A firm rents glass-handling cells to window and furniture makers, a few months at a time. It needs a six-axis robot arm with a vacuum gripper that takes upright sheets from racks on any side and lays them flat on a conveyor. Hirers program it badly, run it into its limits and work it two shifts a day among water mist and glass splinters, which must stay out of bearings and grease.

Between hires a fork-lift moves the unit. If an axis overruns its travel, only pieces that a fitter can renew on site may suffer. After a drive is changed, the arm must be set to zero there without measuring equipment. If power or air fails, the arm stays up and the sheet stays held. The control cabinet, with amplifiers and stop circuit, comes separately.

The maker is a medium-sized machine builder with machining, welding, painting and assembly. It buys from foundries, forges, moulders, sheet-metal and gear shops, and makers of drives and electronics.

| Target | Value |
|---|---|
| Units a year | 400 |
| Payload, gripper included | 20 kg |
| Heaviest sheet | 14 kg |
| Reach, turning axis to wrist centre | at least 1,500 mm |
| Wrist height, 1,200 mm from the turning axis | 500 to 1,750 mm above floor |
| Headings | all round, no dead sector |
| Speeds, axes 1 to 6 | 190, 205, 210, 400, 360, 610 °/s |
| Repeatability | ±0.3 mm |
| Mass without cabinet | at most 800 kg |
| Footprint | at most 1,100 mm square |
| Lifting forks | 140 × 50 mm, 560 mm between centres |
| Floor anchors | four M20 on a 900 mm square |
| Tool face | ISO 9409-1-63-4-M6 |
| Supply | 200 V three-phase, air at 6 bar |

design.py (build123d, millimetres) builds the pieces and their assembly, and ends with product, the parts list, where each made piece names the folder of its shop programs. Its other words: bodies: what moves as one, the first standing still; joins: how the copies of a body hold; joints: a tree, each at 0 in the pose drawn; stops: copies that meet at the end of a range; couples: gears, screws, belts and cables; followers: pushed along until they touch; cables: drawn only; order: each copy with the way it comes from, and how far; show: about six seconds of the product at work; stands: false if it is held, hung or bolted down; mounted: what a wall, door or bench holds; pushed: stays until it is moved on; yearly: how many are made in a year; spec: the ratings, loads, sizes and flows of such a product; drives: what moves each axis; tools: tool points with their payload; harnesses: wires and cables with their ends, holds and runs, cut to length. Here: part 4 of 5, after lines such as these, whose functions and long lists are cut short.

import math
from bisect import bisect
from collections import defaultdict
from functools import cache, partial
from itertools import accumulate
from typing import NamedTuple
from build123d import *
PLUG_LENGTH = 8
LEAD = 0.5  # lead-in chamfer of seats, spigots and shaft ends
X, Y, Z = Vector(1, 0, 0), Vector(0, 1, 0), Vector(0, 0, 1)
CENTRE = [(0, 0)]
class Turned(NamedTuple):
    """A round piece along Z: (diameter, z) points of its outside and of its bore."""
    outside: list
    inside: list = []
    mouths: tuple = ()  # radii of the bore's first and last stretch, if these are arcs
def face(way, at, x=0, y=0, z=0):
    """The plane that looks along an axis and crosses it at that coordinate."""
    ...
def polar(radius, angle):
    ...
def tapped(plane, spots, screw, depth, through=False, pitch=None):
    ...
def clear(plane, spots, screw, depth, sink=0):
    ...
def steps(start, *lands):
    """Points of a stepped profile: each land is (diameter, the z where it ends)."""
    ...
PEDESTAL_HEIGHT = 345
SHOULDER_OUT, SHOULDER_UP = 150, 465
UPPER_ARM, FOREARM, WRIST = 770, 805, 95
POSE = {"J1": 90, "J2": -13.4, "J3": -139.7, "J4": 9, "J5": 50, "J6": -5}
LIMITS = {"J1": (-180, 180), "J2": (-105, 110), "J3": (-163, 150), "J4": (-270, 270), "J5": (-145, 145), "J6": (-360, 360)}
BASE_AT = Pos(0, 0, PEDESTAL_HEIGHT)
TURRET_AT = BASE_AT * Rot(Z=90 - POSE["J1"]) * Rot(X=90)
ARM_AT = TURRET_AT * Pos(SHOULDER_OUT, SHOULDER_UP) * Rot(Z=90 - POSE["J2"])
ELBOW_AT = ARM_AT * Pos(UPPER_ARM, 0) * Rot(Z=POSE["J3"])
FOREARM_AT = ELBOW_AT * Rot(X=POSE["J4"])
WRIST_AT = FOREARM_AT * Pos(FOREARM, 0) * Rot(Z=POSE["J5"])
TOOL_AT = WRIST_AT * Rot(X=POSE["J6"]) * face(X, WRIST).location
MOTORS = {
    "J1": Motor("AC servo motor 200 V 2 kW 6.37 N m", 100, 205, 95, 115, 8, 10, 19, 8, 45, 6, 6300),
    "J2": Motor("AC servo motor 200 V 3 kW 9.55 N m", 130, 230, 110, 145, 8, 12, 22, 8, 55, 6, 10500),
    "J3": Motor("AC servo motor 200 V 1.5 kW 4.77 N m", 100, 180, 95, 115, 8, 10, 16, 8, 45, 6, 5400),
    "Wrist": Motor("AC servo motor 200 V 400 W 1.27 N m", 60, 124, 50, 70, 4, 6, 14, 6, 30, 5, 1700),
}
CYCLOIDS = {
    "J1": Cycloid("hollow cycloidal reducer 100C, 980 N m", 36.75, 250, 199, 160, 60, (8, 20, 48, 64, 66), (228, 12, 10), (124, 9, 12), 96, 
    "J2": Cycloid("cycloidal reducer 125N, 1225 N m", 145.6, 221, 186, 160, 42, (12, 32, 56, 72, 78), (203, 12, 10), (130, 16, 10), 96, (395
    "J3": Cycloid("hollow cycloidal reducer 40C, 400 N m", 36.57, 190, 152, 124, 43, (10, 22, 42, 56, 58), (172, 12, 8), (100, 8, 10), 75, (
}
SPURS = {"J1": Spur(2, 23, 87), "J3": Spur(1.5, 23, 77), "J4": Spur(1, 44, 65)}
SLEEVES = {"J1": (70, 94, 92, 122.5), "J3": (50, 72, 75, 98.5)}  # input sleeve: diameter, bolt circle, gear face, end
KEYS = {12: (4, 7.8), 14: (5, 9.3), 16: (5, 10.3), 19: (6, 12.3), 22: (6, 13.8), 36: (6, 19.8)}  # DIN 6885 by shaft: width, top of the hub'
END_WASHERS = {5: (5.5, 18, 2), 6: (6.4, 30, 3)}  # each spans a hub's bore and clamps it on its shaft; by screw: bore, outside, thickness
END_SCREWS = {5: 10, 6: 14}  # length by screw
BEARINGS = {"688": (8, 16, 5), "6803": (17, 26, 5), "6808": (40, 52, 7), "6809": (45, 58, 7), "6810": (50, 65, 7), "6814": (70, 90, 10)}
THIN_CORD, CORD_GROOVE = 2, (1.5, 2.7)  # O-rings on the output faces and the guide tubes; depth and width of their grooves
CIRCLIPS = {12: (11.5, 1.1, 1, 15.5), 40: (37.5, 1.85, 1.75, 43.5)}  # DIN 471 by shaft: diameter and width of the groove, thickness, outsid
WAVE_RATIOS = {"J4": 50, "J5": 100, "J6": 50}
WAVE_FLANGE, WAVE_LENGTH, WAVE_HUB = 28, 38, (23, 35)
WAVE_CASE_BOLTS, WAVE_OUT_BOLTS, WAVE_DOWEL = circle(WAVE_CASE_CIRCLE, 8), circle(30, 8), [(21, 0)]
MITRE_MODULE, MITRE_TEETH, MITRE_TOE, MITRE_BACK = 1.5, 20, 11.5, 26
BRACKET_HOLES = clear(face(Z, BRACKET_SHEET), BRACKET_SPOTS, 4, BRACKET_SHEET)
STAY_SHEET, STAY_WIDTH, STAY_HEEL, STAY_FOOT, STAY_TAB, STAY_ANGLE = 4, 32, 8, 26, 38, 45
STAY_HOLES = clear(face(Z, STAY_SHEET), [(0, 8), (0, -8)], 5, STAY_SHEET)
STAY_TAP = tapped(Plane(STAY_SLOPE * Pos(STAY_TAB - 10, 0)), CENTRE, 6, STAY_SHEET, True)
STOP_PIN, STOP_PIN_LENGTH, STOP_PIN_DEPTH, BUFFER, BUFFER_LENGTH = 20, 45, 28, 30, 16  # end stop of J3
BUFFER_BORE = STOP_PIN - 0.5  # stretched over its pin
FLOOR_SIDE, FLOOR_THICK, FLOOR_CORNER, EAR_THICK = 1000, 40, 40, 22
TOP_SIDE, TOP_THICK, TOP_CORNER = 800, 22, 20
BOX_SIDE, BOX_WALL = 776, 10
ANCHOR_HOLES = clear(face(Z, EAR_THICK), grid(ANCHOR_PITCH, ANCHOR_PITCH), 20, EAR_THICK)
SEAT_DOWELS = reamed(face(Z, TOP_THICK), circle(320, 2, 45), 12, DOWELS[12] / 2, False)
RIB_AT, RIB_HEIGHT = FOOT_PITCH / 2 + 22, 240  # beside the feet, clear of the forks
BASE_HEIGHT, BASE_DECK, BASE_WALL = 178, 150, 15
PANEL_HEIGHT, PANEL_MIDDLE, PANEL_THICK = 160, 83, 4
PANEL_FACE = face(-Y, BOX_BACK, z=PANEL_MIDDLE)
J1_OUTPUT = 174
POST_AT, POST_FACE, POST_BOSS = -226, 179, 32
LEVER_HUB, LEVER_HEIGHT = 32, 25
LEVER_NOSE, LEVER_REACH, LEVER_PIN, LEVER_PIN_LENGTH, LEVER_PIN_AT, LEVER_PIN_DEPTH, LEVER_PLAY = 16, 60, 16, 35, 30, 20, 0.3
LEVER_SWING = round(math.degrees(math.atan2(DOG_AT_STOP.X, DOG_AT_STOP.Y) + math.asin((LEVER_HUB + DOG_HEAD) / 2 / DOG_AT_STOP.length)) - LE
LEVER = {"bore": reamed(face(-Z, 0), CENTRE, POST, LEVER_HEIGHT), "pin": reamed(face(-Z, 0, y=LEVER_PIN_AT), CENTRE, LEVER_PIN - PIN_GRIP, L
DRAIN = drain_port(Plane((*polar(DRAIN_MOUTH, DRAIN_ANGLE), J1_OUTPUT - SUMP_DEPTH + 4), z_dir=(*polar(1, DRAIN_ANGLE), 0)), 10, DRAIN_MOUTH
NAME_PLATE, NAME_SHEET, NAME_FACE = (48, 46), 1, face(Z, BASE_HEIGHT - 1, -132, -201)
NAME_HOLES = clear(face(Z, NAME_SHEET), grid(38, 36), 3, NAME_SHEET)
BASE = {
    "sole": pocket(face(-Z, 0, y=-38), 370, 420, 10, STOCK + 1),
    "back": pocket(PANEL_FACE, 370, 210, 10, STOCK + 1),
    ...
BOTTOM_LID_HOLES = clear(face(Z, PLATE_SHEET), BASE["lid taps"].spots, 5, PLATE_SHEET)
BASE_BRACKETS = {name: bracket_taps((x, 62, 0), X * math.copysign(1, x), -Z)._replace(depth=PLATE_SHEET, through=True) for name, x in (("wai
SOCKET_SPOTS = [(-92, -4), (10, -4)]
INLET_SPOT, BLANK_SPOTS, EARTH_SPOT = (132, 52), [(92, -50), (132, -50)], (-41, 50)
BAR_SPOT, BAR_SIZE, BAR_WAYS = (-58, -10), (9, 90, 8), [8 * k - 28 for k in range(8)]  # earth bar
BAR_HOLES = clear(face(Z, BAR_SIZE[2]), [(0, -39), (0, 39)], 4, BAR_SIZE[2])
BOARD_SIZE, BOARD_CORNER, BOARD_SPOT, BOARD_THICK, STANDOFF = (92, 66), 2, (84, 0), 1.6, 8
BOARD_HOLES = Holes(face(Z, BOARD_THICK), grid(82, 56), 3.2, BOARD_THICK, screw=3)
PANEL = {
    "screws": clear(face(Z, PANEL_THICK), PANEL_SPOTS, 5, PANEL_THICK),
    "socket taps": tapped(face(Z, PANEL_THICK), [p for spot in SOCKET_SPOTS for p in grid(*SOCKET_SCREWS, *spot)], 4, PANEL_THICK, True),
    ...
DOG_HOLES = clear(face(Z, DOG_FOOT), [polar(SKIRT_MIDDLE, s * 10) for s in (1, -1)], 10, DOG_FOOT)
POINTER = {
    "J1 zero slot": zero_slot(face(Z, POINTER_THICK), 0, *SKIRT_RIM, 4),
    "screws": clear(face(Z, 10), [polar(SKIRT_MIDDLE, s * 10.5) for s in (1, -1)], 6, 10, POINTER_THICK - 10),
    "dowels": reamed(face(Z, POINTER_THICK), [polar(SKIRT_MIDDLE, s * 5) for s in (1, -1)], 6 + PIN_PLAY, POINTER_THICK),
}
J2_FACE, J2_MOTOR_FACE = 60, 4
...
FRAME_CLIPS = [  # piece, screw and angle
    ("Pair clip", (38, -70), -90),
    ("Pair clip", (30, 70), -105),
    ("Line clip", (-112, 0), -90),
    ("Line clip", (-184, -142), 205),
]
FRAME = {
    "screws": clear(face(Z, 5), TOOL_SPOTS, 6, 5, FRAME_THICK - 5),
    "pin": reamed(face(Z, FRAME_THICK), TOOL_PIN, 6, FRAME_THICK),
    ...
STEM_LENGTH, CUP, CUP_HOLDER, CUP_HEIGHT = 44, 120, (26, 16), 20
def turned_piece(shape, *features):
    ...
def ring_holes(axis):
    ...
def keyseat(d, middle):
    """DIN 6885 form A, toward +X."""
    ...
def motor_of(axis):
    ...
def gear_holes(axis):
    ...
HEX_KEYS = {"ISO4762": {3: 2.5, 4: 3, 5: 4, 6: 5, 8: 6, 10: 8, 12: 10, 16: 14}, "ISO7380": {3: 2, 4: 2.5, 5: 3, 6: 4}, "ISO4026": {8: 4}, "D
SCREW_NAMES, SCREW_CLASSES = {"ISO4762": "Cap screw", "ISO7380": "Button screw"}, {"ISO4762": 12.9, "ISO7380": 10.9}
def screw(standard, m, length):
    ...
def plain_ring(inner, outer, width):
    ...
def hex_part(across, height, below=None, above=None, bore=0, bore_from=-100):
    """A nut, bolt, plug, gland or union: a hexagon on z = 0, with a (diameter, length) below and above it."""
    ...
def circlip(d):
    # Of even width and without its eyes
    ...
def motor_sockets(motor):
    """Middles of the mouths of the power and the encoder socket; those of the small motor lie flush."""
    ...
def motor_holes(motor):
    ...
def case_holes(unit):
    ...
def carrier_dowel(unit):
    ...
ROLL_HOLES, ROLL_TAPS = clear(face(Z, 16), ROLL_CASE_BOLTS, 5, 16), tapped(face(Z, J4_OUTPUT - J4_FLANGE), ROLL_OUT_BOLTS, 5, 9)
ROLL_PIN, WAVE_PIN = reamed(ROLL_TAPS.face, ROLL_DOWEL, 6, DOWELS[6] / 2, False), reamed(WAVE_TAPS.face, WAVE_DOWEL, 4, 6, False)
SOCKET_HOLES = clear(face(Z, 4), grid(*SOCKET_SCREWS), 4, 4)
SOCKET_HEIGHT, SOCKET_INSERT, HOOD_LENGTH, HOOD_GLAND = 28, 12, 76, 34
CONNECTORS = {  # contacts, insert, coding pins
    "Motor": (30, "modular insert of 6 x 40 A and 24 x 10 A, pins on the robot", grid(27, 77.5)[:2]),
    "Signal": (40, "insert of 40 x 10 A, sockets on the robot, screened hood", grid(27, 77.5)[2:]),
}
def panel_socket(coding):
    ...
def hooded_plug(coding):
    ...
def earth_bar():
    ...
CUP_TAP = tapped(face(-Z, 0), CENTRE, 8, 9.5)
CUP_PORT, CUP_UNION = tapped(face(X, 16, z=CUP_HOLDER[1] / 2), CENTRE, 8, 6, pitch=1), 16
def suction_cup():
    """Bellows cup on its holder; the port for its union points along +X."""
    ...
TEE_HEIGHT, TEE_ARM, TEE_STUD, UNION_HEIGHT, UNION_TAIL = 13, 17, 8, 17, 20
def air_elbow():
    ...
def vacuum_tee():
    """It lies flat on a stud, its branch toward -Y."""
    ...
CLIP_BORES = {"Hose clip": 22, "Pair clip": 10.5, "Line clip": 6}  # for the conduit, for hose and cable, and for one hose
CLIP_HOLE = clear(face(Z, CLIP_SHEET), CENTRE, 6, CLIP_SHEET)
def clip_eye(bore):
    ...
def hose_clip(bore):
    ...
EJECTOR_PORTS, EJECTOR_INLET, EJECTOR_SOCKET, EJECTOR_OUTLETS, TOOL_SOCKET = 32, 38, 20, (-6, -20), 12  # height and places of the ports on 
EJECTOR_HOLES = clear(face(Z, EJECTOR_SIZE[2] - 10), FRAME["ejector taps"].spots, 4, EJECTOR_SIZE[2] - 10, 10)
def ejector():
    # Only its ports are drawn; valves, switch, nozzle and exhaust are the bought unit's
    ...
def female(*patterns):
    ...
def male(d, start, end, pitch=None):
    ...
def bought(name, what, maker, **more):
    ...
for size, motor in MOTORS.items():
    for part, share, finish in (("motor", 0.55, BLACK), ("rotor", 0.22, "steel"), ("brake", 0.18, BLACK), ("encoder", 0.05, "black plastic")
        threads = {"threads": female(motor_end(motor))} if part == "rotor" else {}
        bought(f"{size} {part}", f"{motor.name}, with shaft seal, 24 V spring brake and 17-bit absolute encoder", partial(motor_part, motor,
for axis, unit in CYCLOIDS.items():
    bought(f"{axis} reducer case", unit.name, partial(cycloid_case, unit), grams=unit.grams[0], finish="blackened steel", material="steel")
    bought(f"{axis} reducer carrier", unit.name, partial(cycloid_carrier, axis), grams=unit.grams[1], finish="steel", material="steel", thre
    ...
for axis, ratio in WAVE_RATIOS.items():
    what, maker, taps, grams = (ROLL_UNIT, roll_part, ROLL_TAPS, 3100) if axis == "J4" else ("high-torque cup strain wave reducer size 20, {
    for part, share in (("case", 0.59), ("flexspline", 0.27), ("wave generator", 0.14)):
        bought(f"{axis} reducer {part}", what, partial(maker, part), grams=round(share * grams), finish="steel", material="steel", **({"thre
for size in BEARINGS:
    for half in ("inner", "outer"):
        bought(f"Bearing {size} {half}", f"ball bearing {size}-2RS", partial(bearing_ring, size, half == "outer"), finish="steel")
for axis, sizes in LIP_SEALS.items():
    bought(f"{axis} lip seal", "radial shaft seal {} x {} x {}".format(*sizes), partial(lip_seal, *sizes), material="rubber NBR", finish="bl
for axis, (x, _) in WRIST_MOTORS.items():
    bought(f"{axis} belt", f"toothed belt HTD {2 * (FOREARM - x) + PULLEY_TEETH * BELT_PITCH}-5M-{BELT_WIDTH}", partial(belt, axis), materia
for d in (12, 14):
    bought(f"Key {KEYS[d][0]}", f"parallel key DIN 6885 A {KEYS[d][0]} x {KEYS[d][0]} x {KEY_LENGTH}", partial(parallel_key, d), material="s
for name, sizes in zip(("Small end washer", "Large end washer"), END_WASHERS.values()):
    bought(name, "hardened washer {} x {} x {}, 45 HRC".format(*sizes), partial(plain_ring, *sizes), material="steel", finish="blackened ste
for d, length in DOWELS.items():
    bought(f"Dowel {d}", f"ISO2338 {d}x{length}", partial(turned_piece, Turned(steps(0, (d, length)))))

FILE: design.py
bought("Stop pin", f"hardened dowel pin ISO 8734 {STOP_PIN} x {STOP_PIN_LENGTH}", partial(turned_piece, Turned(steps(0, (STOP_PIN, STOP_PIN_LENGTH)))), material="steel", finish="steel")
bought("Lever pin", f"hardened dowel pin ISO 8734 {LEVER_PIN} x {LEVER_PIN_LENGTH}", partial(turned_piece, Turned(steps(0, (LEVER_PIN, LEVER_PIN_LENGTH)))), material="steel", finish="steel")
bought("Buffer", f"polyurethane bush {BUFFER_BORE} x {BUFFER} x {BUFFER_LENGTH}, 95 Shore A", partial(plain_ring, BUFFER_BORE, BUFFER, BUFFER_LENGTH), material="TPU", finish="#c2b48c plastic", flexible=True)
bought("Wear sleeve", f"hard, ground stainless wear sleeve for a {DUCT_NOSE} shaft", partial(plain_ring, *WEAR_SLEEVE), material="stainless steel", finish="steel")
for d in CIRCLIPS:
    bought(f"Circlip {d}", f"circlip DIN 471 {d} x {CIRCLIPS[d][2]}", partial(circlip, d), material="spring steel", finish="blackened steel", flexible=True)
for d in HEX_KEYS["DIN906"]:  # drawn without their taper
    bought(f"Grease plug M{d}", f"taper plug DIN 906 M{d} x 1", partial(screw, "DIN906", d, PLUG_LENGTH), material="steel", finish="zinc steel", threads=male(d, 0, -PLUG_LENGTH, 1))
bought("Anchor bolt", "floor anchor bolt M20", partial(hex_part, 30, 13, (20, EAR_THICK)), material="steel", finish="blackened steel")  # drawn only down to the floor
bought("Earth screw", "ISO4762 M4x6", partial(screw, "ISO4762", 4, 6))
bought("Sealing screw", "ISO4026 M8x10", partial(screw, "ISO4026", 8, 10))
bought("Earth lock washer", "serrated lock washer DIN 6798 A 4.3", partial(plain_ring, 4.3, 8, 1), material="steel", finish="zinc steel")
bought("Stem nut", "ISO7040 M12", partial(hex_part, 18, 10.8, above=(17, 3.6), bore=12))
bought("Standoff", f"hexagon spacer M3 x {STANDOFF}, male and female", partial(hex_part, 5.5, STANDOFF, (3, PANEL_THICK), bore=3, bore_from=2), material="brass", finish="brass", threads=male(3, 0, -PANEL_THICK) + female(tapped(face(Z, STANDOFF), CENTRE, 3, STANDOFF - 2)))
for lead, d in LEAD_CABLES.items():
    m = GLAND_PLATE[lead].screw
    bought(f"{lead.capitalize()} gland", f"cable gland M{m} x 1.5, IP68", partial(hex_part, {12: 15, 20: 24}[m], 6, (m, 8), (m + 2, 0.8 * m), d), material="PA6", finish="black plastic", threads=male(m, 0, -8, 1.5))
bought("Air union", "bulkhead push-in union M14 x 1 for 6 mm tube", partial(hex_part, 17, 5, (14, UNION_TAIL), (12, UNION_HEIGHT - 5), 4), material="brass", finish="chrome", threads=male(14, 0, -UNION_TAIL))
bought("Blanking plug", "blanking plug M14 x 1", partial(hex_part, 19, 3, (14, 6), (20, 6)), material="brass", finish="dark grey paint", threads=male(14, 0, -6))
for name, (_, insert, coding) in CONNECTORS.items():
    what = f"heavy-duty connector, size 16B, with latches, two earth terminals, coding pins and {insert}"
    bought(f"{name} socket", what, partial(panel_socket, coding), grams=220, finish="dark grey paint")
    bought(f"{name} plug", what, partial(hooded_plug, coding), grams=380, finish="#4c524e paint")
bought("Earth bar", f"brass earth bar with {len(BAR_WAYS)} screw terminals to 6 mm2", earth_bar, material="brass", finish="brass")
bought("Tool socket", "panel feed-through for M12 plugs, 5 poles, body M14 x 1", partial(hex_part, 17, 5, (14, UNION_TAIL), (12, TOOL_SOCKET - 5)), grams=25, finish="black plastic", threads=male(14, 0, -UNION_TAIL))
bought("Suction cup", f"bellows suction cup {CUP} with M8 holder and M8 x 1 side port", suction_cup, grams=200, finish="black rubber", threads=female(CUP_TAP, CUP_PORT))
bought("Cup union", "straight push-in union M8 x 1 for 6 mm tube", partial(hex_part, 12, 7, (8, CUP_PORT.depth - 1), (11, CUP_UNION - 7), 4), material="brass", finish="chrome", threads=male(8, 0, 1 - CUP_PORT.depth, 1))
bought("Vacuum tee", "push-in tee for 6 mm tube, on a swivel stud M6", vacuum_tee, grams=15, finish="chrome", threads=male(6, 0, -TEE_STUD))
bought("Air elbow", "bulkhead push-in swivel elbow M14 x 1 for 6 mm tube", air_elbow, grams=22, finish="black plastic", threads=male(14, 0, -UNION_TAIL))
for name, bore in CLIP_BORES.items():
    bought(name, f"P-clip DIN 3016, {bore} mm, M6", partial(hose_clip, bore), material="steel", finish="zinc steel")
bought("Ejector", "compact vacuum ejector, 4.5 to 6 bar, uses 75 Nl/min, sucks 50 l/min, -85 kPa, 24 V 3 W, with latching suction valve, normally closed blow-off valve, non-return valve, vacuum switch and silencer", ejector, grams=260, finish="black plastic")

# ---------------------------------------------------------------- places and order of assembly

PLACES, BODIES, JOINS, JOINTS, COUPLES, MOTOR_AT, MOTOR_COPIES, BRACKETS = defaultdict(list), defaultdict(list), [], [], [], {}, {}, {}
LAID_AFTER = {}
FLIP = Rot(X=180)


def point(place, *local):
    return [round(v, 3) for v in (place * Pos(*local or (0, 0, 0))).position]


def direction(place, local=Z):
    return [round(v, 6) for v in (place * Pos(Vector(local).normalized())).position - place.position]


def copy(piece, place, link):
    PLACES[piece].append(place)
    BODIES[link].append(name := f"{piece}-{len(PLACES[piece])}")
    return name


def hinge(name, on, moves, place, way=Z, **more):
    JOINTS.append({"name": name, "type": "hinge", "on": on, "moves": moves, "at": point(place), "axis": direction(place, way), **more})


def axis_joint(name, on, moves, place, way=Z):
    hinge(name, on, moves, place, way, range=[round(limit - POSE[name], 1) for limit in LIMITS[name]])


class Bench:
    """The steps of one sub-assembly. Each piece comes in along the Z of its place, from the side given."""

    def __init__(self, name):
        self.name, self.steps = name, []

    def step(self, copies, place, side=1, travel=120):
        self.steps.append({"put": copies, **({"from": direction(place, Z * side), "travel": travel} if self.steps else {})})

    def put(self, piece, place, link, side=1, travel=120, press=None):
        self.step([name := copy(piece, place, link)], place, side, travel)
        if press:
            JOINS.append([name, press, "press"])
        return name

    def unit(self, parts, side=1, travel=120):
        self.step(names := [copy(*part) for part in parts], parts[0][1], side, travel)
        return names

    def group(self, other, place, side=1, travel=200):
        first = not self.steps
        self.steps.append({"group": other.name, "steps": other.steps})
        self.steps.append({"put": [f"@{other.name}"], **({} if first else {"from": direction(place, Z * side), "travel": travel})})

    def each(self, piece, place, holes, link, lift=0, travel=40):
        on = place * holes.face.location
        return self.unit([(piece, on * Pos(*spot, lift), link) for spot in holes.spots], 1, travel)

    def screws(self, place, holes, length, link, standard="ISO4762", lift=0, beyond=4):
        size = f"M{holes.screw}x{length}"
        piece = bought(f"{SCREW_NAMES[standard]} {size}", f"{standard} {size} {SCREW_CLASSES[standard]}", partial(screw, standard, holes.screw, length))
        return self.each(piece, place, holes, link, lift, length + holes.sink + beyond)

    def plugs(self, place, holes, link, travel=40):
        self.each(f"Grease plug M{holes.screw}", place, holes, link, PLUG_LENGTH + 2 - holes.depth, travel)

    def dowels(self, place, holes, link, into, piece=None):
        """Presses pins to the floor of their holes."""
        pins = self.each(piece or f"Dowel {round(holes.d)}", place, holes, link, -holes.depth, holes.depth + 12)
        JOINS.extend([pin, into, "press"] for pin in pins)
        return pins

    def pinned(self, piece, place, link, unit_place, hole, outer, outer_pin=None):
        """Presses a dowel into each face of a piece, and slides it onto a reducer's output."""
        bench, (spot,) = Bench(piece.lower()), hole.spots
        holder = bench.put(piece, place, link)
        bench.put(f"Dowel {hole.d}", unit_place * hole.face.location * Pos(*spot, LEAD - hole.depth), link, -1, 20, holder)
        bench.dowels(place, outer, link, holder, outer_pin)
        self.group(bench, place, travel=120)

    def buffers(self, place, holes, link, into):
        pins = self.dowels(place, holes, link, into, "Stop pin")
        JOINS.extend([bush, pin, "press"] for bush, pin in zip(self.each("Buffer", place, holes, link), pins))

    def stop(self, piece, place, seats, link):
        """Presses two crush tubes into a piece, and sets it in its place."""
        bench = Bench(piece.lower())
        holder = bench.put(piece, place, link)
        for recess in seats:
            bench.put("Crush tube", place * recess.floor.location, link, travel=40, press=holder)
        self.group(bench, place, travel=80)

    def bearing(self, size, place, shaft_, outer_link, inner_link, side=1, travel=120):
        """Presses a bearing on by its inner ring."""
        _, inner = self.unit([(f"Bearing {size} outer", place, outer_link), (f"Bearing {size} inner", place, inner_link)], side, travel)
        JOINS.append([inner, shaft_, "press"])

    def circlip(self, d, place, shaft_, link, side=1):
        JOINS.append([self.put(f"Circlip {d}", place, link, side, 40), shaft_, "snap"])

    def end_screw(self, place, m, link, washer=None):
        thick = WASHER_SHEET if washer else END_WASHERS[m][2]
        self.put(washer or ("Small end washer" if m == 5 else "Large end washer"), place, link, travel=10)
        self.screws(place, clear(face(Z, thick), CENTRE, m, thick), END_SCREWS[m], link, "ISO7380")

    def keys(self, shaft_name, place, link, which):
        d, middle = SHAFTS[shaft_name][1][which]
        self.put(f"Key {KEYS[d][0]}", place * keyseat(d, middle).floor.location, link, travel=4, press=f"{shaft_name}-1")

    def motor(self, axis, place, link, phase=0):
        """A whole motor; gives the place of its rotor's shoulder."""
        size, turned = axis if axis in MOTORS else "Wrist", place * Rot(Z=phase)
        MOTOR_AT[axis] = place
        MOTOR_COPIES[axis] = self.unit([(f"{size} motor", place, link), (f"{size} rotor", turned, f"{axis} rotor"), (f"{size} brake", place, link), (f"{size} encoder", place, link)], -1)
        hinge(f"{axis} motor", link, f"{axis} rotor", place)
        return turned * Pos(0, 0, motor_of(axis).shoulder)

    def geared_motor(self, axis, place, link, phase=0):
        """Keys a pinion on a motor, and screws the motor on."""
        motor, drive = motor_of(axis), Bench(f"{axis} motor")
        shoulder = drive.motor(axis, place, link, phase)
        drive.put(f"{axis} pinion" if axis in PINIONS else f"{axis} reducer input", shoulder, f"{axis} rotor")
        drive.end_screw(shoulder * Pos(0, 0, PINIONS[axis][0] if axis in PINIONS else motor.reach - motor.shoulder + 1), motor.end_screw, f"{axis} rotor")
        self.group(drive, place, -1)
        self.screws(place, motor_holes(motor), 25 if motor.screw == 8 else 12, link)

    def earth(self, place, link):
        self.put("Earth lock washer", place, link, travel=12)
        self.put("Earth screw", place * Pos(0, 0, 2), link, travel=12)

    def clip(self, place, link, piece="Hose clip"):
        self.put(piece, place, link, travel=60)
        self.screws(place, CLIP_HOLE, 8, link, beyond=30)

    def stay(self, place, angle, link, side=1):
        """A stay with its clip; side -1 lays the stay on its back."""
        on, tab = place, STAY_TAP.face.location
        if side < 0:
            on, tab = place * Pos(0, 0, STAY_SHEET) * FLIP, tab * Pos(0, 0, -STAY_SHEET) * FLIP
        self.put("Conduit stay", on, link, side, 30)
        self.screws(place, STAY_HOLES, 12, link)
        self.clip(on * tab * Rot(Z=angle), link)

    def bracket(self, name, place, taps, link):
        on = place * taps.face.location
        BRACKETS[name] = self.put("Tie bracket", on, link, travel=10), on
        return self.screws(on, BRACKET_HOLES, 8, link)

    def cycloid(self, axis, place, case_link, carrier_link, housing=None, phase=0, output=None):
        """Fits a reducer by its case; a hollow one brings its gear and bearing, and finds the seal of its guide tube."""
        unit, bench, output = CYCLOIDS[axis], Bench(f"{axis} reducer"), output or place
        parts = [(f"{axis} reducer case", place, case_link), (f"{axis} reducer carrier", output, carrier_link)]
        if housing:
            size, turned = {"J1": "6814", "J3": "6810"}[axis], place * Rot(Z=phase)
            gear = turned * Pos(0, 0, SLEEVES[axis][2])
            race = gear * Pos(0, 0, GEARS[axis][2])
            self.put(f"{axis} lip seal", race * Pos(0, 0, BEARINGS[size][2] + 2), case_link, -1, press=housing)
            sleeve = bench.unit([*parts, (f"{axis} reducer input", turned, f"{axis} input")])[-1]
            bench.put(f"{axis} gear", gear, f"{axis} input")
            bench.screws(gear, gear_holes(axis), 16 if axis == "J1" else 12, f"{axis} input")
            bench.bearing(size, race, sleeve, case_link, f"{axis} input")
            hinge(f"{axis} gear", case_link, f"{axis} input", place)
        else:
            bench.unit(parts)
        bench.put(f"{axis} spigot O ring", place * Pos(0, 0, unit.levels[2] + 6), case_link)
        bench.put(f"{axis} face O ring", output * Pos(0, 0, CORD_GROOVE[0] - THIN_CORD / 2), carrier_link, -1)
        bench.dowels(output, carrier_dowel(unit), carrier_link, f"{axis} reducer carrier-1")
        self.group(bench, place, -1)
        self.screws(place, case_holes(unit), {"J1": 45, "J2": 40, "J3": 35}[axis], case_link)

    def carrier_screws(self, axis, length):
        on = ARM_AT * ARM[f"{axis} screws"].face.location
        self.put(f"{axis} pressure ring", on, "upper arm")
        self.screws(on, ring_holes(axis), length, "upper arm")

    def guide_tube(self, axis, place, link, length):
        """Closes a hollow reducer's grease room toward the cables: an O-ring at its foot, and its tip in the lip seal."""
        bench = Bench(f"{axis} tube")
        bench.put(f"{axis} guide tube", place, link)
        bench.put(f"{axis} tube O ring", place * Pos(0, 0, GUIDE_GROOVE + CORD_GROOVE[1] / 2), link, travel=180)
        self.group(bench, place, -1, 320)
        return self.liner(axis, place * Pos(0, 0, -GUIDE_FLANGE), link, length)

    def liner(self, axis, place, link, length):
        self.put(f"{axis} liner", place, link, -1, 320)
        return self.screws(place, LINER_HOLES[axis], length, link)

    def wave_unit(self, axis, place, case_link, output_link, side, phase, turned):
        self.unit([(f"{axis} reducer case", place, case_link), (f"{axis} reducer flexspline", place * Rot(Z=turned), output_link), (f"{axis} reducer wave generator", place * Rot(Z=phase), f"{axis} input")], side)


def build_pedestal():
    """The box is welded on its top plate, where the torch reaches the ribs, and then to the floor plate."""
    bench, box = Bench("pedestal"), Bench("box")
    floor = bench.put("Floor plate", Pos(), "base")
    top = box.put("Top plate", TOP_AT, "base")
    ribs = [box.put("Rib", TOP_AT * Pos(0, y + BOX_WALL / 2, -RIB_HEIGHT) * Rot(X=90), "base") for y in (RIB_AT, -RIB_AT)]
    walls = [box.put(piece, Rot(Z=angle) * Pos(0, BOX_SIDE / 2 - BOX_WALL, FLOOR_THICK) * Rot(X=90) * Rot(Y=180), "base") for piece, angle in (("End wall", 0), ("Side wall", 90), ("Side wall", 270), ("End wall", 180))]
    bench.group(box, Pos())
    JOINS.extend([wall, plate, "weld"] for wall in walls for plate in (floor, top))  # MIG fillets
    JOINS.extend([side, across, "weld"] for side in walls[1:3] for across in (*walls[::3], *ribs))
    JOINS.extend([rib, top, "weld"] for rib in ribs)
    bench.dowels(TOP_AT, SEAT_DOWELS, "base", top)
    return bench


def build_waist():
    """Base, J1 reducer, turret, J1 motor and the stops of J1 and J2."""
    output = BASE_AT * Pos(0, 0, J1_OUTPUT)
    turret = Bench("turret")
    turret.cycloid("J1", output, "turret", "base", turret.put("Turret", TURRET_AT, "turret"), 90)
    for piece, name, holes, length in (("Stop dog", "dog", DOG_HOLES, 30), ("Zero pointer", "pointer", POINTER["screws"], 20)):
        turret.dowels(TURRET_AT, TURRET[f"{name} dowels"], "turret", "Turret-1")
        turret.put(piece, on := TURRET_AT * TURRET[f"{name} taps"].face.location, "turret")
        turret.screws(on, holes, length, "turret")
    turret.geared_motor("J1", TURRET_AT * TURRET["J1 motor taps"].face.location * FLIP * Rot(Z=90), "turret", 180)
    turret.plugs(TURRET_AT, TURRET["J1 grease"], "turret")
    turret.stop("Stop block", block := TURRET_AT * BLOCK_FACE.location, BLOCK_SEATS, "turret")
    turret.screws(block, BLOCK_HOLES, 60, "turret")
    turret.bracket("turret", TURRET_AT, TURRET["bracket"], "turret")
    bench = Bench("waist")
    bench.put("Base", BASE_AT, "base")
    lever, pivot = Bench("stop lever"), BASE_AT * Pos(0, POST_AT, POST_FACE)
    lever.dowels(pivot, LEVER["pin"], "stop lever", lever.put("Stop lever", pivot, "stop lever"), "Lever pin")
    bench.group(lever, pivot, travel=80)
    bench.screws(BASE_AT, BASE["ridge tap"], 8, "base", "ISO7380")
    bench.plugs(BASE_AT, DRAIN, "base")
    bench.put("Name plate", on := BASE_AT * NAME_FACE.location, "base")
    bench.screws(on, NAME_HOLES, 6, "base", "ISO7380")
    bench.put("Stop post", pivot, "base")
    bench.group(turret, BASE_AT)
    bench.screws(BASE_AT, BASE["carrier screws"], 40, "base")
    bench.guide_tube("J1", BASE_AT * Pos(0, 0, BASE_DECK), "base", 12)
    lid, bottom = BASE_AT * BASE["lid taps"].face.location, Bench("bottom lid")
    bottom.put("Bottom lid", lid, "base")
    for name, taps in BASE_BRACKETS.items():
        bottom.bracket(name, lid, taps, "base")
    bench.group(bottom, lid)
    bench.screws(lid, BOTTOM_LID_HOLES, 12, "base", "ISO7380")
    axis_joint("J1", "base", "turret", output, -Z)
    hinge("stop lever", "base", "stop lever", pivot * Pos(0, 0, LEVER_HEIGHT / 2), range=[-LEVER_SWING, LEVER_SWING])
    return bench


def build_hatch():
    bench = Bench("hatch")
    bench.put("Gland plate", HATCH_PLACE, "turret")
    for lead in LEAD_CABLES:
        for spot in GLAND_PLATE[lead].spots:
            bench.put(f"{lead.capitalize()} gland", HATCH_PLACE * Pos(*spot, GLAND_SHEET), "turret")
    return bench


def build_shoulder(bench):
    """J2 reducer and motor, upper arm and duct."""
    centre = TURRET_AT * Pos(SHOULDER_OUT, SHOULDER_UP)
    bench.cycloid("J2", centre * face(-Z, J2_OUTPUT).location, "turret", "upper arm", output=ARM_AT * face(-Z, J2_OUTPUT).location)
    bench.plugs(TURRET_AT, TURRET["J2 grease"], "turret", 210)
    bench.geared_motor("J2", centre * Pos(0, 0, J2_MOTOR_FACE) * Rot(Z=180), "turret")
    arm = bench.put("Upper arm", ARM_AT, "upper arm")
    bench.carrier_screws("J2", 40)
    for holes in (ARM["boss taps 1"]._replace(spots=ARM["boss taps 1"].spots[1:]), ARM["boss taps 2"]._replace(spots=ARM["boss taps 2"].spots[:1]), ARM["crown tap"]):
        bench.screws(ARM_AT, holes, 8, "upper arm")
    bench.screws(ARM_AT, FACE_TAPS, 8, "upper arm", "ISO7380")
    for port in ARM_DRAINS:
        bench.plugs(ARM_AT, port, "upper arm")
    bench.bracket("arm", ARM_AT, ARM["bracket"], "upper arm")
    bench.earth(ARM_EARTH_AT, "upper arm")
    bench.put("Duct lip seal", ARM_AT * ARM["duct bore"].floor.location, "upper arm", press=arm)
    duct = Bench("duct")
    duct.put("Wear sleeve", DUCT_AT * Pos(0, 0, DUCT_NOSE_ROOT - WEAR_SLEEVE[2]), "turret", -1, press=duct.put("Cable duct", DUCT_AT, "turret"))
    bench.dowels(TURRET_AT, TURRET["duct dowels"], "turret", "Turret-1")
    bench.group(duct, DUCT_AT)
    bench.screws(DUCT_AT, DUCT["screws"], 20, "turret")
    bench.bracket("duct", DUCT_AT, DUCT["bracket"], "turret")
    axis_joint("J2", "turret", "upper arm", centre * Pos(0, 0, J2_FACE), -Z)


def build_elbow():
    """Elbow housing with the J3 and J4 drives."""
    bench = Bench("elbow")
    housing = bench.put("Elbow housing", ELBOW_AT, "elbow")
    bench.cycloid("J3", ELBOW_AT * face(-Z, J3_OUTPUT).location, "elbow", "upper arm", housing, -J3_MOTOR_ANGLE, ARM_AT * face(-Z, J3_OUTPUT, UPPER_ARM).location)
    bench.plugs(ELBOW_AT, J3_INLET, "elbow")
    bench.each("Sealing screw", ELBOW_AT, ELBOW["fixture holes"], "elbow")
    bench.buffers(ELBOW_AT, ELBOW["stop pin"], "elbow", housing)
    bench.screws(ELBOW_AT, PAD["taps"]._replace(spots=PAD["taps"].spots[-1:]), 20, "elbow", lift=12)
    bench.bracket("elbow", ELBOW_AT, ELBOW["bracket"], "elbow")
    bench.geared_motor("J3", ELBOW_AT * Pos(*J3_MOTOR_SPOT, ELBOW_DECK) * Rot(Z=90), "elbow", J3_MOTOR_ANGLE - 90)
    case, gears = ELBOW_AT * face(X, CASE_AT).location, Bench("J4 gears")
    lid, seated, wheel = case * Pos(0, 0, CASE_LENGTH), case * GEAR_CASE["bearing"].floor.location, Bench("J4 gear")
    gears.dowels(case, GEAR_CASE["lid dowels"], "elbow", gears.put("Gear case", case, "elbow"))
    gears.geared_motor("J4", case * Pos(*J4_MOTOR_SPOT) * Rot(Z=J4_MOTOR_ANGLE), "elbow", 180 / SPURS["J4"].pinion)
    gear = wheel.put("J4 gear", seated * Rot(Z=J4_MOTOR_ANGLE), "J4 input")
    for race, side in ((seated, -1), (lid, 1)):
        wheel.bearing("6809", race, gear, "elbow", "J4 input", side)
    gears.group(wheel, lid)
    gears.put("Gear case lid", lid, "elbow")
    gears.screws(lid, GEAR_LID["screws"], 20, "elbow")
    gears.plugs(case, CASE_GREASE, "elbow")
    gears.bracket("plugs", lid, LID_BRACKET, "elbow")
    bench.dowels(ELBOW_AT, ELBOW["post dowels"], "elbow", housing, "Ring dowel")
    bench.group(gears, ELBOW_AT, -1)
    bench.screws(case, GEAR_CASE["ears"], 30, "elbow")
    flange, output = ELBOW_AT * face(X, J4_FLANGE).location, FOREARM_AT * face(X, J4_OUTPUT).location
    bench.wave_unit("J4", flange, "elbow", "forearm", 1, J4_MOTOR_ANGLE, POSE["J4"])
    bench.screws(flange, ROLL_HOLES, 25, "elbow")
    bench.put("J4 lip seal", ELBOW_AT * ELBOW["J4 seal"].floor.location, "elbow", press=housing)
    bench.pinned("Output disc", output, "forearm", FOREARM_AT * face(X, J4_FLANGE).location, ROLL_PIN, DISC["collar dowel"])
    bench.screws(output, DISC["screws"], 25, "forearm")
    bench.liner("J4", output * face(-Z, OUTPUT_DISC.outside[-1][1]).location, "forearm", 12)
    axis_joint("J3", "upper arm", "elbow", ELBOW_AT * Pos(0, 0, J3_FACE))
    axis_joint("J4", "elbow", "forearm", flange)
    hinge("J4 gear", "elbow", "J4 input", case)
    return bench


def build_cartridge(holder, shaft_name, place, link, phase):
    """A mitre gear's shaft on two bearings; place is at the gear's apex."""
    bench, back, turned = Bench(holder.lower()), place * Pos(0, 0, MITRE_BACK), place * Rot(Z=phase)
    (_, start), *_, (_, end_) = (TRUNNION if holder == "Trunnion" else BEARING_CARRIER).outside
    spindle = turned * Pos(0, 0, MITRE_BACK - 14)
    shaft_ = bench.put(shaft_name, spindle, link)
    bench.bearing("6803", back, shaft_, "wrist", link, -1)
    bench.put(holder, back * Pos(0, 0, -start), "wrist")
    bench.bearing("6803", back * Pos(0, 0, end_ - start - BEARINGS["6803"][2]), shaft_, "wrist", link)
    bench.keys(shaft_name, spindle, link, 0)
    bench.keys(shaft_name, spindle, link, 1)
    bench.put("Mitre gear", turned, link, -1)
    bench.end_screw(turned * face(-Z, MITRE_TOE).location, 5, link)
    return bench


def build_bend_unit(output, cap):
    """The J5 reducer with its shaft, hub and cap."""
    bench, spindle, hub = Bench("J5 unit"), output * Pos(0, 0, -3), WRIST_AT * Pos(0, 0, -J5_OUTPUT)
    shaft_ = bench.put("J5 shaft", spindle, "J5 input")
    bench.keys("J5 shaft", spindle, "J5 input", 0)
    bench.bearing("6803", cap * Pos(0, 0, -1.5), shaft_, "forearm", "J5 input")
    bench.keys("J5 shaft", spindle, "J5 input", 1)
    bench.wave_unit("J5", output, "forearm", "wrist", -1, 0, -POSE["J5"])
    bench.circlip(12, output * Pos(0, 0, WAVE_HUB[0] - CIRCLIPS[12][1]), shaft_, "J5 input", -1)
    bench.bearing("688", spindle, shaft_, "wrist", "J5 input", -1)
    bench.dowels(hub * FLIP, WAVE_PIN, "wrist", "J5 reducer flexspline-1")
    bench.dowels(hub, HUB["body dowel"], "wrist", bench.put("Wrist hub", hub, "wrist"))
    bench.screws(hub, HUB["screws"], 12, "wrist")
    bench.put("Bearing cap", cap, "forearm")
    return bench

def build_forearm():
    """Fork with the wrist, the J5 and J6 drives and the tube."""
    bench, centre, nose = Bench("forearm"), FOREARM_AT * Pos(FOREARM, 0), WRIST_AT * face(X, 0).location
    left = centre * FLIP
    cap = left * Pos(0, 0, J5_OUTPUT + WAVE_LENGTH)
    bench.dowels(FOREARM_AT, FORK["tube dowel"], "forearm", bench.put("Fork", FOREARM_AT, "forearm"))
    wrist = Bench("wrist")
    wrist.put("Wrist body", WRIST_AT, "wrist")
    for port in WRIST_GREASE:
        wrist.plugs(WRIST_AT, port, "wrist")
    bench.group(wrist, centre * face(X, 0).location)
    bench.group(build_bend_unit(left * Pos(0, 0, J5_OUTPUT), cap), left)
    bench.screws(WRIST_AT, WRIST_CUTS["hub screws"], 60, "wrist", beyond=40)
    bench.screws(cap, BEARING_CAP_HOLES, 20, "forearm")

    bench.group(build_cartridge("Trunnion", "Cross shaft", WRIST_AT, "J6 cross shaft", 0), WRIST_AT)
    bench.screws(WRIST_AT * Pos(0, 0, MITRE_BACK), TRUNNION_HOLES, 10, "wrist")
    support, ringed = centre * Pos(0, 0, CHEEK_SEAT), Bench("support ring")
    ringed.put("J5 lip seal", support * Pos(0, 0, -6), "forearm", -1, press=ringed.put("Support ring", support, "forearm"))
    bench.group(ringed, support)
    bench.screws(support, SUPPORT_HOLES, 16, "forearm")
    bench.bearing("6808", support * Pos(0, 0, 1), "Trunnion-1", "forearm", "wrist")
    bench.circlip(40, support * Pos(0, 0, 1 + BEARINGS["6808"][2]), "Trunnion-1", "wrist")

    bench.group(build_cartridge("Bearing carrier", "J6 shaft", nose, "J6 input", 180 / MITRE_TEETH), nose)
    output = nose * Pos(0, 0, J6_OUTPUT)
    half_pitch = 180 / len(WAVE_CASE_BOLTS)
    bench.wave_unit("J6", output * FLIP * Rot(Z=half_pitch), "wrist", "flange", -1, -180 / MITRE_TEETH - half_pitch, -POSE["J6"] - half_pitch)
    bench.end_screw(output * Pos(0, 0, -WAVE_HUB[0]), 5, "J6 input")
    seal_cap = output * Pos(0, 0, -WAVE_FLANGE)
    bench.put("J6 lip seal", output * Pos(0, 0, -2.5), "wrist", press=bench.put("Seal cap", seal_cap, "wrist"))
    bench.screws(seal_cap, SEAL_CAP_CUTS["screws"], 40, "wrist")
    flange = TOOL_AT * Pos(0, 0, -FLANGE_FACE)
    bench.pinned("Tool flange", flange, "flange", flange * FLIP, WAVE_PIN, FLANGE["pin"], "Tool dowel")
    bench.screws(flange, FLANGE["screws"], 10, "flange")

    bench.bracket("fork", FOREARM_AT, FORK["bracket"], "forearm")
    for piece, spot in zip(("Air elbow", "Tool socket", "Blanking plug"), PORT_SPOTS):
        bench.put(piece, FOREARM_AT * OUTLET_FACE.location * Pos(*spot) * Rot(Z=150), "forearm", travel=40)
    for axis, driven in (("J5", "J5 input"), ("J6", "J6 cross shaft")):
        x, side = WRIST_MOTORS[axis]
        outward, drive = centre if side > 0 else left, Bench(f"{axis} motor")
        ledge = outward * Pos(x - FOREARM, 0, LEDGE)
        drive.motor(axis, ledge * Rot(Z=180 * (side > 0)), "forearm", 180 * (side > 0))
        drive.put("Motor plate", ledge, "forearm")
        drive.screws(ledge, motor_holes(MOTORS["Wrist"]), 10, "forearm")
        bench.group(drive, ledge)
        bench.screws(ledge, clear(face(Z, MOTOR_PLATE), MOTOR_PLATE_SPOTS, 4, MOTOR_PLATE), 10, "forearm")
        wheels = [("Motor pulley", outward * Pos(x - FOREARM, 0, PULLEY_AT), f"{axis} rotor"), ("Driven pulley", (WRIST_AT if side > 0 else left) * Pos(0, 0, PULLEY_AT), driven)]
        COUPLES.append({"follows": f"{axis} motor", "drive": f"{axis} pulley", "between": bench.unit(wheels), "belt": bench.put(f"{axis} belt", outward * Pos(0, 0, PULLEY_AT + 3.5), "forearm")})
        for _, wheel, link in wheels:
            bench.end_screw(wheel * Pos(0, 0, 3 + PULLEY_WIDTH), 5, link, "Pulley washer")
    LAID_AFTER["Wrist"] = bench.screws(FOREARM_AT, FORK["outlets"], 8, "forearm")[-1]
    bench.put("Forearm tube", TUBE_PLACE, "forearm", -1)
    bench.screws(TUBE_PLACE, TUBE_CUTS["fork screws"], 30, "forearm")
    bench.screws(TUBE_PLACE, TUBE_BOSS, 8, "forearm")
    axis_joint("J5", "forearm", "wrist", centre)
    axis_joint("J6", "wrist", "flange", output)
    hinge("J5 pulley", "forearm", "J5 input", cap)
    hinge("J6 pulley", "wrist", "J6 cross shaft", WRIST_AT * Pos(0, 0, WRIST_SIDE))
    hinge("J6 gear", "wrist", "J6 input", nose * Pos(0, 0, NOSE_FACE))
    return bench


def cup_place(spot):
    """Each cup's port looks the way its line leaves."""
    return FRAME_AT * Pos(*spot, FRAME_THICK + STEM_LENGTH) * Rot(Z=CUP_ANGLES[CUP_SPOTS.index(spot)])


def build_gripper():
    bench = Bench("gripper")
    bench.put("Gripper frame", FRAME_AT, "flange")
    bench.each("Cup stem", FRAME_AT, FRAME["stems"], "flange")
    bench.unit([("Stem nut", FRAME_AT * Pos(*spot) * FLIP, "flange") for spot in CUP_SPOTS])
    bench.unit([("Suction cup", cup_place(spot), "flange") for spot in CUP_SPOTS])
    for spot in CUP_SPOTS:
        bench.each("Cup union", cup_place(spot), CUP_PORT, "flange")
    bench.unit([("Vacuum tee", FRAME_AT * Pos(*spot) * Rot(Z=angle) * FLIP, "flange") for spot, angle in zip(TEE_SPOTS, TEE_ANGLES)])
    bench.put("Ejector", EJECTOR_PLACE, "flange")
    bench.screws(EJECTOR_PLACE, EJECTOR_HOLES, 40, "flange")
    bench.stay(FRAME_AT * Pos(*FRAME_STAY) * FLIP * Rot(Z=90), 180 + FRAME_CLIP_ANGLE, "flange")
    for piece, spot, angle in FRAME_CLIPS:
        bench.clip(FRAME_AT * Pos(*spot) * FLIP * Rot(Z=angle), "flange", piece)
    return bench


def build_panel():
    bench = Bench("panel")
    bench.put("Connector panel", PANEL_AT, "base")
    for name, spot in zip(CONNECTORS, SOCKET_SPOTS):
        bench.put(f"{name} socket", place := PANEL_AT * Pos(*spot, PANEL_THICK), "base")
        bench.screws(place, SOCKET_HOLES, 8, "base")
    bench.each("Air union", PANEL_AT, PANEL["ports"]._replace(spots=[INLET_SPOT]), "base")
    bench.each("Blanking plug", PANEL_AT, PANEL["ports"]._replace(spots=BLANK_SPOTS), "base")
    bench.unit([("Standoff", BOARD_AT * Pos(*spot, -STANDOFF), "base") for spot in BOARD_HOLES.spots])
    bench.put("Encoder board", BOARD_AT, "base")
    bench.screws(BOARD_AT, BOARD_HOLES, 6, "base")
    bench.put("Earth bar", BAR_AT, "base")
    bench.screws(BAR_AT, BAR_HOLES, 12, "base")
    bench.earth(EARTH_AT, "base")
    return bench


def close_covers(bench):
    for piece, place, holes, length, standard, link in (
        ("Access plate", ARM_AT * ACCESS_FACE.location, ACCESS_HOLES, 12, "ISO7380", "upper arm"),
        ("Elbow cover", ARM_AT * ELBOW_COVER_FACE.location, ELBOW_LID["screws"], 12, "ISO4762", "upper arm"),
        ("Duct cover", DUCT_AT * Pos(0, 0, DUCT_HEIGHT), DUCT_COVER["screws"], 16, "ISO4762", "turret"),
        ("Motor cap", ELBOW_AT * face(-Z, CAP_FACE).location, CAP["screws"], 20, "ISO4762", "elbow"),
        ("Belly cover", FOREARM_AT * FORK["belly taps"].face.location, BELLY["screws"], 12, "ISO4762", "forearm"),
        *(("Side cover", FOREARM_AT * face(way, FORK_SIDE * way.Z).location, SIDE_COVER["screws"], 10, "ISO4762", "forearm") for way in (Z, -Z)),
    ):
        bench.put(piece, place, link)
        bench.screws(place, holes, length, link, standard, beyond=80)
    for pad, angle in ((CLIP_FACE, 150), (NECK_CLIP_FACE, 55)):
        bench.clip(FOREARM_AT * pad.location * Rot(Z=angle), "forearm")
    bench.stay(FOREARM_AT * CHEEK_CLIP_FACE.location * Rot(Z=-90), CHEEK_CLIP_ANGLE, "forearm", -1)


TOP_AT = Pos(0, 0, PEDESTAL_HEIGHT - TOP_THICK)
DUCT_AT = TURRET_AT * Pos(SHOULDER_OUT, SHOULDER_UP, TUNNEL_END)
HATCH_PLACE = TURRET_AT * TURRET["hatch taps"].face.location
TUBE_PLACE = FOREARM_AT * face(X, TUBE_AT).location
FRAME_AT = TOOL_AT * Pos(0, 0, ADAPTER_THICK)
EJECTOR_PLACE = FRAME_AT * Pos(*EJECTOR_AT) * FLIP
PANEL_AT = BASE_AT * PANEL_FACE.location
EARTH_AT = PANEL_AT * Pos(*EARTH_SPOT) * FLIP
BAR_AT = PANEL_AT * Pos(*BAR_SPOT) * FLIP
ARM_EARTH_AT = ARM_AT * ARM["earth tap"].face.location
BOARD_AT = PANEL_AT * Pos(*BOARD_SPOT, -STANDOFF) * Rot(Y=180)

line = Bench("robot")
line.group(build_pedestal(), Pos())
line.each("Anchor bolt", Pos(), ANCHOR_HOLES, "base")
line.group(build_waist(), BASE_AT)
line.each("Foot washer", BASE_AT, BASE["feet"], "base")
line.screws(BASE_AT, BASE["feet"], 45, "base", lift=3)
build_shoulder(line)
line.group(build_hatch(), HATCH_PLACE)
line.screws(HATCH_PLACE, GLAND_PLATE["screws"], 16, "turret")
line.group(build_elbow(), ARM_AT, -1)
line.carrier_screws("J3", 35)
LAID_AFTER["Arm"] = line.guide_tube("J3", ARM_AT * face(-Z, J3_WEB, UPPER_ARM).location, "upper arm", 16)[-1]
line.group(build_forearm(), TUBE_PLACE)
COLLAR_SCREWS = [name for spot in COLLAR_SPOTS for name in line.screws(TUBE_PLACE, TUBE_CUTS["collar screws"]._replace(spots=[spot]), 20, "forearm", beyond=20)]
line.group(build_panel(), PANEL_AT)
line.screws(PANEL_AT, PANEL["screws"], 12, "base", "ISO7380")
close_covers(line)
line.put("Adapter", TOOL_AT, "flange")
line.group(build_gripper(), TOOL_AT)
line.screws(FRAME_AT, FRAME["screws"], 20, "flange", "ISO7380")
line.unit([(f"{name} plug", PANEL_AT * Pos(*spot, PANEL_THICK + SOCKET_HEIGHT), "base") for name, spot in zip(CONNECTORS, SOCKET_SPOTS)])

# ---------------------------------------------------------------- drive trains

COUPLES[:0] = [
    {"follows": "J1 gear", "drive": "J1", "ratio": -CYCLOIDS["J1"].ratio, "between": ["J1 reducer input-1", "J1 reducer carrier-1"], "unit": True},
    {"follows": "J2 motor", "drive": "J2", "ratio": -CYCLOIDS["J2"].ratio, "between": ["J2 reducer input-1", "J2 reducer carrier-1"], "unit": True},
    {"follows": "J3 gear", "drive": "J3", "ratio": -CYCLOIDS["J3"].ratio, "between": ["J3 reducer input-1", "J3 reducer carrier-1"], "unit": True},
    *({"follows": joint, "drive": axis, "ratio": sense * WAVE_RATIOS[axis], "between": [f"{axis} reducer wave generator-1", f"{axis} reducer flexspline-1"], "unit": True} for axis, joint, sense in (("J4", "J4 gear", -1), ("J5", "J5 pulley", 1), ("J6", "J6 gear", -1))),
    *({"follows": f"{axis} motor", "drive": f"{axis} gear", "ratio": sense * SPURS[axis].gear / SPURS[axis].pinion, "between": [f"{axis} pinion-1", f"{axis} gear-1"]} for axis, sense in (("J1", 1), ("J3", 1), ("J4", -1))),
    # The J6 motor also turns one degree with each degree of J5, which these couples leave out
    {"follows": "J6 pulley", "drive": "J6 gear", "ratio": -1, "between": ["Mitre gear-1", "Mitre gear-2"]},
]
RATINGS = {"J1": (700, 2100, 190), "J2": (1110, 3000, 205), "J3": (400, 1000, 210), "J4": (60, 180, 400), "J5": (50, 96, 360), "J6": (33, 73, 610)}  # N m rated and peak, degrees a second

# ---------------------------------------------------------------- wiring

ENCODER_CORES = {"+5V": "red", "GND": "black", "VBAK": "orange", "{}_DP": "blue", "{}_DN": "violet", "SCREEN": "grey"}  # the last is the screen's drain wire
TOOL_CORES = {"+24V": "brown", "RELEASE": "white", "0V": "blue", "HELD": "black", "GRIP": "grey"}
WAIST_AXES, ELBOW_AXES, WRIST_AXES = ("J1", "J2"), ("J3", "J4"), ("J5", "J6")


def encoder_pins(*axes):
    return [net.format(axis) for axis in axes for net in ENCODER_CORES]


CABINET_PINS = ["+5V_IN", "GND", *(f"{axis}_D{pole}" for axis in POSE for pole in "PN"), "SCREEN", "+24V_IN", *list(TOOL_CORES)[1:]]
WAIST_PINS, ARM_PINS = encoder_pins(*WAIST_AXES), [*encoder_pins(*ELBOW_AXES, *WRIST_AXES), *TOOL_CORES]

# The cabinet, which is left out, holds the mains breaker, the six servo amplifiers, the brake outputs and the stop circuit that cuts both.
#   200 V three-phase, one amplifier an axis: motor cable, motor socket, U, V and W to each motor; rated currents below.
#   24 V, one brake output an axis, 3.5 A in all: motor cable, motor socket, two wires to each brake, which holds without power.
#   5 V, 0.5 A, and one RS-485 input an axis: signal cable, signal socket, encoder board with a 1 A fuse, a screened cable to each encoder.
#   Each screen goes through every plug to the encoder's frame and to the board, whose four brass spacers earth it on the panel.
#   3.6 V from the cell on the encoder board keeps the turn counters; it is changed while the 5 V are on. For that, every lead
#   of the panel has a service loop, which lets it out 200 mm with all plugs in.
#   24 V, 0.15 A, outputs GRIP and RELEASE, input HELD: signal cable, encoder board with a 0.5 A fuse, tool socket on the fork, ejector.
#   Earth: motor socket to the panel and to the earth bar, and from there to the upper arm and to each motor.
#   6 bar of air, always on: panel, hose through J1 to J4, outlet on the fork, ejector. A pulse on GRIP latches its suction on, and only
#   RELEASE blows the sheet off. At its 75 Nl/min, 5.6 bar are left at the ejector, which needs 4.5. Without power it goes on sucking;
#   without air its non-return valve keeps the cups' vacuum. Its vacuum switch lies on the cups' side of that valve, and all four
#   cups are open to it, so one that leaks or is uncovered lets the vacuum fall. The arm moves a sheet only while the switch gives
#   HELD, at -65 kPa: the four cups then hold 2700 N, or 1350 N in shear and 540 N on wet glass, against the 153 N of a 15.6 kg sheet.
# Three harnesses part at plugs: Waist from the base to J1 and J2, Arm from the panel to J3 and J4, Wrist from the elbow to the fork.
# Through J1, J3 and J4 the wires, cables and hose lie loose and greased between two ties, so that each twists by itself.
MOTOR_WIRES = {"J1": ("2.5 mm2", 11.3, 0.8), "J2": ("4 mm2", 18.1, 0.9), "J3": ("AWG16", 8.2, 0.8), **dict.fromkeys(WAVE_RATIOS, ("AWG22", 2.4, 0.35))}  # size, rated amps of motor and brake
MOTOR_LEADS = {"U": "red", "V": "white", "W": "black", "PE": "green-yellow", "BRAKE": "orange", "BRAKE_0V": "blue"}
POWER_PINS = [f"{axis}_{lead}" for axis in POSE for lead in MOTOR_LEADS if lead != "PE"]
ROBOT_WIRE = "torsion flex PTFE 600 V"
ENCODER_CABLE = {"kind": "6x0.08 screened twisted-pair torsion robot cable", "d": 3.2}
TOOL_CABLE = {"kind": "5x0.14 torsion robot cable", "d": 3.5}
HOSE = {"kind": "PU hose 6x4 white", "d": 6}
INNER_HOSE = HOSE | {"kind": "torsion-rated robot PU hose 6x4 white"}
WAIST_EXITS = {"J1_motor": X, "J1_encoder": X, "J2_motor": X + Z, "J2_encoder": X}  # angled plugs, turned on their motors


def end(on, by, place, at, out, row=X, **more):
    return {"on": on, "by": by, "at": point(place, *at), "out": direction(place, out), "row": direction(place, row), **more}


def hold(place, at, along, **more):
    return {**more, "at": point(place, *at), "along": direction(place, along)}


def tie(bracket, at, along):
    name, place = BRACKETS[bracket]
    return hold(place, at, along, tie=name)


def clipped(piece, k):
    return hold(PLACES[piece][k - 1], clip_eye(CLIP_BORES[piece]), X, by=f"{piece}-{k}")


def led(place, *spots):
    return [point(place, *spot) for spot in spots]


def service_loop(first, last):
    """One upright turn of a lead in the neck of the base, from one x to another."""
    return led(BASE_AT, *((first + (last - first) * k / 4, y - 145, z + 84) for k in range(5) for y, z in [polar(36, 90 * k - 90)]))


def motor_ends(axis):
    stator, _, brake, encoder = MOTOR_COPIES[axis]
    plugs, ends = ("M23 6", "M12 8") if axis in WAIST_AXES else ("Mini-Fit 2x3", "Micro-Fit 2x3"), {}
    for name, on, by, at in zip((f"{axis}_motor", f"{axis}_encoder"), (brake if axis in MOTORS else stator, encoder), plugs, motor_sockets(motor_of(axis))):
        row, more = (WAIST_EXITS[name].cross(Y), {"exit": direction(MOTOR_AT[axis], WAIST_EXITS[name]), "fitted_in_place": True}) if name in WAIST_EXITS else (X, {})
        ends[name] = end(on, by, MOTOR_AT[axis], at, Y, row, keyed=f"sleeve marked {axis}, and its length", **more)
    return ends


def motor_leads(axis):
    """Net, pin, size, colour and amps of each lead."""
    gauge, amps, brake_amps = MOTOR_WIRES[axis]
    for pin, (lead, colour) in enumerate(MOTOR_LEADS.items(), 1):
        size, load = (gauge, amps * (lead != "PE")) if pin < 5 else ("AWG16" if axis in WAIST_AXES else "AWG24", brake_amps)
        yield lead if lead == "PE" else f"{axis}_{lead}", pin, size, colour, load


def motor_wires(axis, first, last):
    return [[net, f"{first}.{pin}", f"{last}.{pin}", f"{size} {ROBOT_WIRE} {colour}", amps] for net, pin, size, colour, amps in motor_leads(axis)]


def signal_cable(kind, axis, first, last, skips=(0, 0)):
    """An axis's encoder cable, or the tool's; skips: the pins that come before it at its two ends."""
    cores, amps = (ENCODER_CORES, 0.07) if axis else (TOOL_CORES, 0.15)
    return {**kind, "from": first, "to": last, "cores": [[net.format(axis), *(str(skip + pin) for skip in skips), colour, amps] for pin, (net, colour) in enumerate(cores.items(), 1)]}


def socket_end(name, columns, rows, count):
    # The contacts and earth terminals at the back of a panel socket, as one even field
    place = PLACES[f"{name} socket"][0] * Pos(0, 0, -SOCKET_INSERT)
    pins = {str(n + 1): point(place, 5 * (n % columns - (columns - 1) / 2), 5 * (n // columns - (rows - 1) / 2)) for n in range(count)}
    return end(f"{name} socket-1", "ferrule", place, (0, 0, 0), -Z, pins=pins)


# J2's pair is two blocks of 600 V Powerpole 15/45 housings: 45 A crimp contacts on the phases and the leading earth, 15 A ones on the brake
# The spring pins through each block and the lengthwise cable tie that locks the mated pair are not drawn
PLUG_PAIRS = {  # harness beyond them: link, place, way toward it, keying, and each pair's kind and middle
    "Waist": ("base", BASE_AT, Y, "housings of unlike kind, and J2's keyed earth pole", {"J1_pair": ("Mega-Fit 2x3", (-62, -150, 44)), "J2_pair": ("Powerpole 2x3", (-32, -164, 43))}),
    "Wrist": ("elbow", ELBOW_AT, X, "like pairs have their pins on opposite sides", {"J5_pair": ("Mini-Fit 2x3", (-30, 6, -140)), "J6_pair": ("Mini-Fit 2x3", (-30, 28, -140)), "encoder_pair": ("Micro-Fit 2x6", (-30, 54, -135)), "tool_pair": ("Micro-Fit 2x3", (-30, 30, -112)), "air_pair": ("fitting", (-30, 52, -112))}),
}


def pair_ends(beyond, side, **more):
    link, place, way, keyed, pairs = PLUG_PAIRS[beyond]
    return {name: {"by": by, "body": link, "mates": f"{'Arm' if side > 0 else beyond}.{name}", "at": point(place, *at), "out": direction(place, way * side), "row": direction(place, way.cross(Z)), "keyed": keyed, **more} for name, (by, at) in pairs.items()}


def waist_harness():
    """Made up on the gland plate and let down the J1 tube. Its cables are sheathed from the glands to the motors."""
    ends, wires, cables = pair_ends("Waist", 1), [], []
    holds = {"base": tie("waist", (-7.5, -8.5, 32), Y), "dome": hold(TURRET_AT, (-20, 328, -4), (-0.6, 1, 0)), "turret": tie("turret", (-2.5, 8.5, 32), Y)}
    runs = [["base", 545, *led(BASE_AT, (-32, -10, 42), (-72, 35, 46), (-45, 85, 54), (-5, 70, 70), (-8, 18, 100)), *led(TURRET_AT, (-10, 180, 0), (-10, 290, 0)), "dome"]]
    for k, (axis, tail, reach) in enumerate(zip(WAIST_AXES, (105, 98), (98, 71))):
        ends |= motor_ends(axis)
        ends[f"{axis}_strip"] = hold(PLACES["Motor gland"][k], (0, 0, -14), Z, by="strip", body="turret")
        holds |= {f"{axis}_{lead}_gland": hold(PLACES[piece][k], (0, 0, 8), Z, by=f"{piece}-{k + 1}") for lead in LEAD_CABLES for piece in [f"{lead.capitalize()} gland"]}
        wires += motor_wires(axis, f"{axis}_pair", f"{axis}_strip")
        cores = [[net, str(pin), str(pin), f"{colour} {size}", amps] for net, pin, size, colour, amps in motor_leads(axis)]
        cables.append({"kind": f"6x{MOTOR_WIRES[axis][0].split()[0]} PUR-sheathed flex motor cable 600 V", "d": LEAD_CABLES["motor"], "from": f"{axis}_strip", "to": f"{axis}_motor", "cores": cores})
        cables.append(signal_cable(ENCODER_CABLE | {"d": LEAD_CABLES["encoder"]}, axis, "board", f"{axis}_encoder", (k * len(ENCODER_CORES), 0)))
        runs += [[f"{axis}_pair", tail, "base"], {"via": ["dome", reach, f"{axis}_strip"], "cover": "braid"}, [f"{axis}_strip", 22, f"{axis}_motor_gland"], ["dome", 103, f"{axis}_encoder_gland"]]
    ends["board"] = {"board": "Encoder board-1", "ref": "J3"}
    runs += [
        {"via": ["board", 435, *service_loop(40, 4), "base"], "cover": "ties"},
        ["J1_motor_gland", 130, "J1_motor"],
        ["J1_encoder_gland", 142, "J1_encoder"],
        ["J2_motor_gland", 345, *led(TURRET_AT, (-12, 464, -22), (32, 424, -36), (66, 374, -52)), "J2_motor"],
        ["J2_encoder_gland", 320, *led(TURRET_AT, (-20, 476, -6), (40, 420, -28), (62, 368, -38)), "turret", 155, "J2_encoder"],
    ]
    return {"name": "Waist", "after": "@hatch", "ends": ends, "holds": holds, "runs": runs, "wires": wires, "cables": cables}
